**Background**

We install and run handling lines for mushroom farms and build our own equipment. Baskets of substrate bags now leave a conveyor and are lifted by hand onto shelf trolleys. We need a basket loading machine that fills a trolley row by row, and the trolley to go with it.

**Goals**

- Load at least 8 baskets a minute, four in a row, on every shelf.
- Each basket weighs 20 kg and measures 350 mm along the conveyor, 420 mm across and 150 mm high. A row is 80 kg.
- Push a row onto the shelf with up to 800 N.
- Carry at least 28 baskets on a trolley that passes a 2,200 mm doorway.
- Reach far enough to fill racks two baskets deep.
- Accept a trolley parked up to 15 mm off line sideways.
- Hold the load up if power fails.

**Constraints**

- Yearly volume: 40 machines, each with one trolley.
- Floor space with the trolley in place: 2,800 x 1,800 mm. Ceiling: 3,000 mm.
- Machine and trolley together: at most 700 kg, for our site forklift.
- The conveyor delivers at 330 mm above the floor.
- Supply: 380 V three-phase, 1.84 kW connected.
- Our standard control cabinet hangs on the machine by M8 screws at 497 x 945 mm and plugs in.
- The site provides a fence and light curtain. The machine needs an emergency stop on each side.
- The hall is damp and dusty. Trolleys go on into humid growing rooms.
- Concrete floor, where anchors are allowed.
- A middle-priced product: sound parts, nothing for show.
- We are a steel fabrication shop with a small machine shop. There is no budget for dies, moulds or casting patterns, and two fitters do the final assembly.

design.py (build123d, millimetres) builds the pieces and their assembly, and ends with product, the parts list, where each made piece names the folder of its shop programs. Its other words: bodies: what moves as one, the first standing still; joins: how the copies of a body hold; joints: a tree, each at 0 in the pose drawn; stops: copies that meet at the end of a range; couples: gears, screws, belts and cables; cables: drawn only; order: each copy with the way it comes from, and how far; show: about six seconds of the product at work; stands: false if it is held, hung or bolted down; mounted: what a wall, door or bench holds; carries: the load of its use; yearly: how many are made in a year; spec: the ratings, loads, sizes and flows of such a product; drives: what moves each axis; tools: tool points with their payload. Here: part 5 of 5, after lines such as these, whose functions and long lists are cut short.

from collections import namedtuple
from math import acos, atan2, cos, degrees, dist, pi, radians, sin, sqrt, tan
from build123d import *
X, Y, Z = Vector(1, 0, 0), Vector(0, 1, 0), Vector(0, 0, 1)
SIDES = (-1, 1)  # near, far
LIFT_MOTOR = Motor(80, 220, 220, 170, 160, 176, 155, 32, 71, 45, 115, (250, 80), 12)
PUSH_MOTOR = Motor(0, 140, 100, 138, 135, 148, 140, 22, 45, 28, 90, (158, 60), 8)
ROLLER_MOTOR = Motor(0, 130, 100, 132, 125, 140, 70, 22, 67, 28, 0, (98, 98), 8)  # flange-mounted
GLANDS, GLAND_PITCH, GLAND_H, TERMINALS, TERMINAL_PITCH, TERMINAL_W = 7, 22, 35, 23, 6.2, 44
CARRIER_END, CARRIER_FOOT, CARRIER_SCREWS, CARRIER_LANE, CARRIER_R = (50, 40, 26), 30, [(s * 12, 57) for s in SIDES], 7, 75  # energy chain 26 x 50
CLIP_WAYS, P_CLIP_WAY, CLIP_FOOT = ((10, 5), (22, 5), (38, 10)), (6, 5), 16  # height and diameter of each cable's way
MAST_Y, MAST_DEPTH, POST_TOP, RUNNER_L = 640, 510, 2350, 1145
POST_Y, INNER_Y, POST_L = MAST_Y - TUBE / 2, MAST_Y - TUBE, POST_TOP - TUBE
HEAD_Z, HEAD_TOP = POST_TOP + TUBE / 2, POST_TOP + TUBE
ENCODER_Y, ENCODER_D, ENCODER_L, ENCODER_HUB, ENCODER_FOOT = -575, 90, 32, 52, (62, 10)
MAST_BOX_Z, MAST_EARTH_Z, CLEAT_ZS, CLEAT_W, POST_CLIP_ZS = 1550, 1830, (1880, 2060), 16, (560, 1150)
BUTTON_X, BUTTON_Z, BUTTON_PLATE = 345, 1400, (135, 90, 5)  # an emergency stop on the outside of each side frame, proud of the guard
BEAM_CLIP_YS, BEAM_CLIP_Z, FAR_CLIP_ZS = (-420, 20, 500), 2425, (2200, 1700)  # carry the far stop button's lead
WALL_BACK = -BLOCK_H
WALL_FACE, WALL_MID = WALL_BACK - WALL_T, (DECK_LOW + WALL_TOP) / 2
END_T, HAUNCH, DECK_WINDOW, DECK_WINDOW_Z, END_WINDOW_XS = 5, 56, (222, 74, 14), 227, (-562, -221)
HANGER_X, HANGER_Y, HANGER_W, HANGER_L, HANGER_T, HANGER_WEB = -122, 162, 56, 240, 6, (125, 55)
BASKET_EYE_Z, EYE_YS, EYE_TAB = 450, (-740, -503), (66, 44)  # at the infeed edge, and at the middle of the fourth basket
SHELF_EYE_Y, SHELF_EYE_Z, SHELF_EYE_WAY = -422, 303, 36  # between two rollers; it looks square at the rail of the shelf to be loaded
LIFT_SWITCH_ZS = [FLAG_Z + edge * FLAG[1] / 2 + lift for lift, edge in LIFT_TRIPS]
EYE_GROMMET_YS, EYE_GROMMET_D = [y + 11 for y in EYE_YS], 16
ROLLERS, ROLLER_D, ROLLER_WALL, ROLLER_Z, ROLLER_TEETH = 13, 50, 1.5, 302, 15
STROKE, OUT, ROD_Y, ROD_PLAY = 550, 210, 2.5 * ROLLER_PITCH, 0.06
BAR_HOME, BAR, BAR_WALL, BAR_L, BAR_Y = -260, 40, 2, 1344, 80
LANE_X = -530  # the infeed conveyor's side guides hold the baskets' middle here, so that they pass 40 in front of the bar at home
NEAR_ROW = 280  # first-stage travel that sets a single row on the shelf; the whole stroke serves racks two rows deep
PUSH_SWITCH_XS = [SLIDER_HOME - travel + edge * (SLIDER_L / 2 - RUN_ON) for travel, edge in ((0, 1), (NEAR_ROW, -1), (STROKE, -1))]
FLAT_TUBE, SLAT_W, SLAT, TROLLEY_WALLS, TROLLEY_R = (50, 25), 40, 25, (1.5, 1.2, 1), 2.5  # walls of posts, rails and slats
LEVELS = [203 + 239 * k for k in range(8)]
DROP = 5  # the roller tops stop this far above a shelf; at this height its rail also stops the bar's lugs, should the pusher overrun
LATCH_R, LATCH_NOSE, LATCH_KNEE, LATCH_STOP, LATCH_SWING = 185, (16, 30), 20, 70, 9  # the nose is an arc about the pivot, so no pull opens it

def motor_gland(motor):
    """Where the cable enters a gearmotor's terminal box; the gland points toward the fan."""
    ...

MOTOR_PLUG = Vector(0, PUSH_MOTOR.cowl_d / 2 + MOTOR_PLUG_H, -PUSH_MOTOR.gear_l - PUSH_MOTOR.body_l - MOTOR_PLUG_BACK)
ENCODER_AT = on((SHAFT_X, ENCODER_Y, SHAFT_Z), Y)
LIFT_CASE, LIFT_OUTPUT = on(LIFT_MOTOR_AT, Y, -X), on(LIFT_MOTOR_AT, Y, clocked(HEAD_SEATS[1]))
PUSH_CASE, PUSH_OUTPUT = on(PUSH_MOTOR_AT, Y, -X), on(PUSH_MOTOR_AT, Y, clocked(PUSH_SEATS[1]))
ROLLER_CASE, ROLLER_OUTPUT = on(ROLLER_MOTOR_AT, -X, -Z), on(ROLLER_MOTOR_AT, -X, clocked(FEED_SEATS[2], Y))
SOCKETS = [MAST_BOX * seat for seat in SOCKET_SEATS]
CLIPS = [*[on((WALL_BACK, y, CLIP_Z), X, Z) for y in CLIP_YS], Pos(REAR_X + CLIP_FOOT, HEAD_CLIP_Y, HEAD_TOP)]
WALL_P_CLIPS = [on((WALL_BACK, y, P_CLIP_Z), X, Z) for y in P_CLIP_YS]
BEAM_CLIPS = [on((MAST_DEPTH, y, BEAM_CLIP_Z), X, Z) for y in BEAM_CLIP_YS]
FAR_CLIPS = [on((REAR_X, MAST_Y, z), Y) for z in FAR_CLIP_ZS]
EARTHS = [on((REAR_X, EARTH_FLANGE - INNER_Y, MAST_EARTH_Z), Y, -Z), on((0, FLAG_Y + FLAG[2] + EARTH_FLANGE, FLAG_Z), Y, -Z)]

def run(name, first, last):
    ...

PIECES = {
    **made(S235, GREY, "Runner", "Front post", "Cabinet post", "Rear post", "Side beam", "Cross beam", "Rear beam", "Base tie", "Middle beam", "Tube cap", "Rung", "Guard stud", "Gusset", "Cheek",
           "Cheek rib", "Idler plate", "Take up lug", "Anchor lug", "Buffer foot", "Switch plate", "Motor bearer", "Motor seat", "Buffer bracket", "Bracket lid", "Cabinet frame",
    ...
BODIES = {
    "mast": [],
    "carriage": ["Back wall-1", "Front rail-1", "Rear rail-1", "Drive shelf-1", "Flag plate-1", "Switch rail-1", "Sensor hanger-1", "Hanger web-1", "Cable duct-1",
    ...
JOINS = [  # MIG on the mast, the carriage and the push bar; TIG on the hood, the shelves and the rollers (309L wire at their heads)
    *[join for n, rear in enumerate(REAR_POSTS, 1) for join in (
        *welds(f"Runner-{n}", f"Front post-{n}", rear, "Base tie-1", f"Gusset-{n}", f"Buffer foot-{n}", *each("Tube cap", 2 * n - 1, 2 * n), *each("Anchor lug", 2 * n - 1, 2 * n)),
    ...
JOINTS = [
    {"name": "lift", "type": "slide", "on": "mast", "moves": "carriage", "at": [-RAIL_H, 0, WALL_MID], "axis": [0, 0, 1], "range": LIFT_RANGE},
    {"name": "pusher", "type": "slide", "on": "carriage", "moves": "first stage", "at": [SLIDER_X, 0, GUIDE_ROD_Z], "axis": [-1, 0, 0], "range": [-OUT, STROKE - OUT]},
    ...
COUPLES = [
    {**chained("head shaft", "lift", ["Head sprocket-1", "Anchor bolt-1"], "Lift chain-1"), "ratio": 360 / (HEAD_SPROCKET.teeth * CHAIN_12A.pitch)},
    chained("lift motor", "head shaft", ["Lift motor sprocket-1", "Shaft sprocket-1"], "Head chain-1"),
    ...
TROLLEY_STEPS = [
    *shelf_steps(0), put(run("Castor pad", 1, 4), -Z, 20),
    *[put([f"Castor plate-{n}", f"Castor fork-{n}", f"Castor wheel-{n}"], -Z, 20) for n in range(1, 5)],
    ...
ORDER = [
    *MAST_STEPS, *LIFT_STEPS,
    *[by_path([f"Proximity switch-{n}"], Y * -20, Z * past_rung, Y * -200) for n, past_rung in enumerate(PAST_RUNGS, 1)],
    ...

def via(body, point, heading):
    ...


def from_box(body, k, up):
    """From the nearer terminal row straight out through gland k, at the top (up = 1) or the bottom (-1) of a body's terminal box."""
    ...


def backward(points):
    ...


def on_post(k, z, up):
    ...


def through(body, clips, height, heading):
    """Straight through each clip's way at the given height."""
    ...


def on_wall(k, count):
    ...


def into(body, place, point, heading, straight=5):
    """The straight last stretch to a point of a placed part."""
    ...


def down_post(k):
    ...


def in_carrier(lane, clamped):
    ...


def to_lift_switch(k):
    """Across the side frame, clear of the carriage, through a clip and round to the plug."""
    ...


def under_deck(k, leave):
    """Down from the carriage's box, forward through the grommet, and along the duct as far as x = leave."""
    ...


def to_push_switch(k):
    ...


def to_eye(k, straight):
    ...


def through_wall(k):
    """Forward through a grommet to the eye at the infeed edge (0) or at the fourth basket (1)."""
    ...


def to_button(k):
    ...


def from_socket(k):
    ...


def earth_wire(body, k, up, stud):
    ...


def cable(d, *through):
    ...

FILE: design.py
# Supply rails. All come from the cabinet (left out), behind its isolator and 10 A breaker, through the two keyed sockets of the mast box
#   380 V three-phase, 1.84 kW, 5 A: three inverters with overload protection behind the safety contactor, the lift's with a braking resistor
#   170 V DC, 0.4 A, 1 A fuse: two brake rectifiers, each switched by its inverter's relay
#   24 V DC, 0.6 A, 2 A fuse: encoders, sensors and the two-channel stop circuit
# Power socket, cable 20: 9 motor phases and 4 brake wires, 13 of its 16 contacts, and earth
# Signal socket, cable 21: 24 V and 0 V 2, two encoders 8, lift switches 3, carriage sensors 7, stop circuit 4, screens 2, 26 of its 40 contacts
# Lift motor (2.7 A, peak 4.1 A), its earth and brake: inverter 1 and rectifier 1, cable 1, 7 x 1.5
# Lift encoder: the PLC's first fast counter, cable 2
# Upper and lower limit: safety relay, cables 3 and 4; lift home: PLC input, cable 5
# To the carriage box, in an energy chain 1.2 m long (the last entry): power and earth in cable 6, 12 x 0.75; signals in cable 7, 16 x 0.34, screened
# Pusher motor (1.1 A, peak 1.7 A), its earth and brake: inverter 2 and rectifier 2, cable 8; the inverter trips at rated torque if the row jams
# Roller motor (1.1 A, peak 1.7 A) and its earth: inverter 3, cable 9
# Pusher encoder: the second fast counter, cable 10; it ends each stroke, and the three pusher switches check it
# Deck loaded, basket count, row complete, pusher home, near row, far row, shelf present: PLC inputs, cables 11 to 17
#   The lift leaves once four baskets are counted, the row eye is covered and the count eye at the infeed edge is clear again
#   For the far row of a two-row rack the deck rises 32 mm once the row stands on the shelf, so that the push rods clear it
# Stop buttons, in series: safety relay, cables 18 and 19; it drops the contactor, which cuts all three drives and lets the brakes close
#   The gate switch and the light curtain of the site's fence go to the same relay, straight to the cabinet
# Earth studs of mast and carriage: cables 22 and 23
CABLES = [
    cable(10, *from_box("mast", 6, 1), on_post(6, HEAD_TOP, 1), *through("mast", CLIPS[-1:], CLIP_WAYS[2][0], Y), *into("mast", LIFT_CASE, motor_gland(LIFT_MOTOR), Z, 200)),
    cable(6, *from_box("mast", 0, 1), on_post(0, HEAD_TOP, 1), *into("mast", ENCODER_AT, Vector(ENCODER_D / 2 + 15, 0, ENCODER_L / 2), -X, 40)),
    cable(5, *from_box("mast", 1, 1), on_post(1, LIFT_SWITCH_ZS[2] - 50, 1), *to_lift_switch(2)),
    cable(5, *down_post(1), *to_lift_switch(0)),
    cable(5, *down_post(0), *to_lift_switch(1)),
    *[cable(10, *from_box("mast", k + 1, -1), *in_carrier(lane, clamped=True), *backward(from_box("carriage", 6 - k, 1))) for k, lane in enumerate(SIDES)],
    cable(10, *from_box("carriage", 4, 1), via("carriage", (150, -420, 585), Y), *into("carriage", PUSH_CASE, motor_gland(PUSH_MOTOR), Z, 180)),
    cable(10, *from_box("carriage", 3, 1), *on_wall(2, 2), via("carriage", (180, 260, 580), X), *into("carriage", ROLLER_CASE, motor_gland(ROLLER_MOTOR), Z, 40)),
    cable(5, *from_box("carriage", 2, 1), *on_wall(1, 1), via("carriage", (20, -250, 645), Y), *into("carriage", PUSH_CASE, MOTOR_PLUG, -Y, 20)),
    cable(5, *from_box("carriage", 1, 1), *on_wall(0, 2), via("carriage", (WALL_BACK + 10, HANGER_Y + 12, 575), -Z), via("carriage", (WALL_FACE - 15, HANGER_Y + 12, 500), -Z), *to_eye(0, 10)),
    cable(5, *from_box("carriage", 0, 1), *through("carriage", WALL_P_CLIPS, P_CLIP_WAY[0], -Y),
          *[via("carriage", (0, EYE_GROMMET_YS[0], z), -Z) for z in (580, BASKET_EYE_Z + 30)], *through_wall(0)),
    cable(5, *from_box("carriage", 0, -1), *[via("carriage", (10, EYE_GROMMET_YS[1], z), Z) for z in (355, BASKET_EYE_Z - 40)], *through_wall(1)),
    *[cable(5, *to_push_switch(k)) for k in range(len(PUSH_SWITCH_XS))],
    cable(5, *under_deck(3, -450), via("carriage", (-560, SHELF_EYE_Y, DECK_WINDOW_Z), Z), *to_eye(1, 40)),
    cable(5, *from_box("mast", 0, -1), via("mast", (BUTTON_X + 25, -POST_Y, BUTTON_Z - 125), -Y), *to_button(0)),
    cable(5, *from_box("mast", 5, 1), on_post(5, CLEAT_ZS[1] + 20, 1), via("mast", (MAST_DEPTH + P_CLIP_WAY[0], GLAND_H - INNER_Y, POST_TOP - 20), Z),
          *through("mast", BEAM_CLIPS, P_CLIP_WAY[0], Y), via("mast", (MAST_DEPTH + P_CLIP_WAY[0], MAST_Y - 30, BEAM_CLIP_Z), Y), via("mast", (MAST_DEPTH, MAST_Y + 20, POST_TOP), -Z),
          *through("mast", FAR_CLIPS, P_CLIP_WAY[0], -Z), *to_button(1)),
    *[cable(10, *from_socket(k)) for k in range(len(SOCKETS))],
    earth_wire("mast", 3, 1, EARTHS[0]),
    earth_wire("carriage", 1, -1, EARTHS[1]),
    {**cable(CARRIER_END[2], *in_carrier(0, clamped=False)), "finish": "black plastic"},
]


def copies_of(steps):
    return [copy for step in steps for copy in (copies_of(step["steps"]) if "group" in step else step["put"]) if copy[0] != "@"]


def level(k):
    """The lift's value for loading shelf k."""
    return LEVELS[k] + SLAT / 2 + DROP - ROLLER_Z - ROLLER_D / 2


product = {
    "name": "Mushroom basket loading machine",
    "yearly": 40,
    "pieces": PIECES,
    "bodies": {**BODIES, "trolley": copies_of(TROLLEY_STEPS)},
    "joins": JOINS,
    "joints": JOINTS,
    "stops": [{"joint": "dock latch", "at": angle, "between": ["Dock latch-1", "Latch screw-2"]} for angle in (0, LATCH_SWING)],
    "couples": COUPLES,
    "drives": [
        {"joint": "lift", "by": ["Lift gearmotor-1", "Lift output shaft-1"], "rated": 2980, "peak": 4470, "speed": 338, "brake": True},  # 7.5 N m motor, 36.8:1 to the head shaft
        {"joint": "rollers", "by": ["Roller gearmotor-1", "Roller output shaft-1"], "rated": 29, "peak": 44, "speed": 635, "brake": False},  # 2.5 N m motor, 13.2:1 to the rollers
        {"joint": "pusher", "by": ["Pusher gearmotor-1", "Pusher output shaft-1"], "rated": 2400, "peak": 3600, "speed": 132, "brake": True},  # 2.5 N m motor, 40:1; the bar runs twice as fast
    ],
    "tools": [{"on": "Front rail-1", "at": [LANE_X, BAR_Y, ROLLER_Z + ROLLER_D / 2], "payload_kg": 80}],  # the baskets stand on the rollers, which the rails carry
    "carries": [{"on": run("Roller tube", 2, ROLLERS), "newtons": 800}],  # four baskets of 20 kg
    "cables": CABLES,
    "order": ORDER,
    "show": [
        {"move": {"pusher": -OUT}, "seconds": 0.8},
        {"move": {"rollers": 1080}, "seconds": 1.2, "steady": True},
        {"move": {"lift": level(6)}, "seconds": 2},
        {"move": {"pusher": NEAR_ROW - OUT}, "seconds": 1.2},
        {"move": {"pusher": -OUT}, "seconds": 1},
        {"move": {"lift": 0}, "seconds": 1.6},
    ],
    "stands": False,
    "mounted": [*run("Anchor lug", 1, 4), *run("Dock foot", 1, 3)],  # M12 floor anchors hold them down
    "spec": {
        "grams": 555000,
        "size": [None, 1600, 2600],
        "volts": 380,
        "watts": 1840,
        "work": [{"drive": "pusher", "by": "motor", "out": "pusher second stage", "travel": STROKE, "newtons": 2 * 800, "rated": 2400}],  # 800 N at the bar, which goes twice as far
        "loads": [{"on": "Push bar-1", "newtons": 800, "way": [1, 0, 0]}],
    },
}
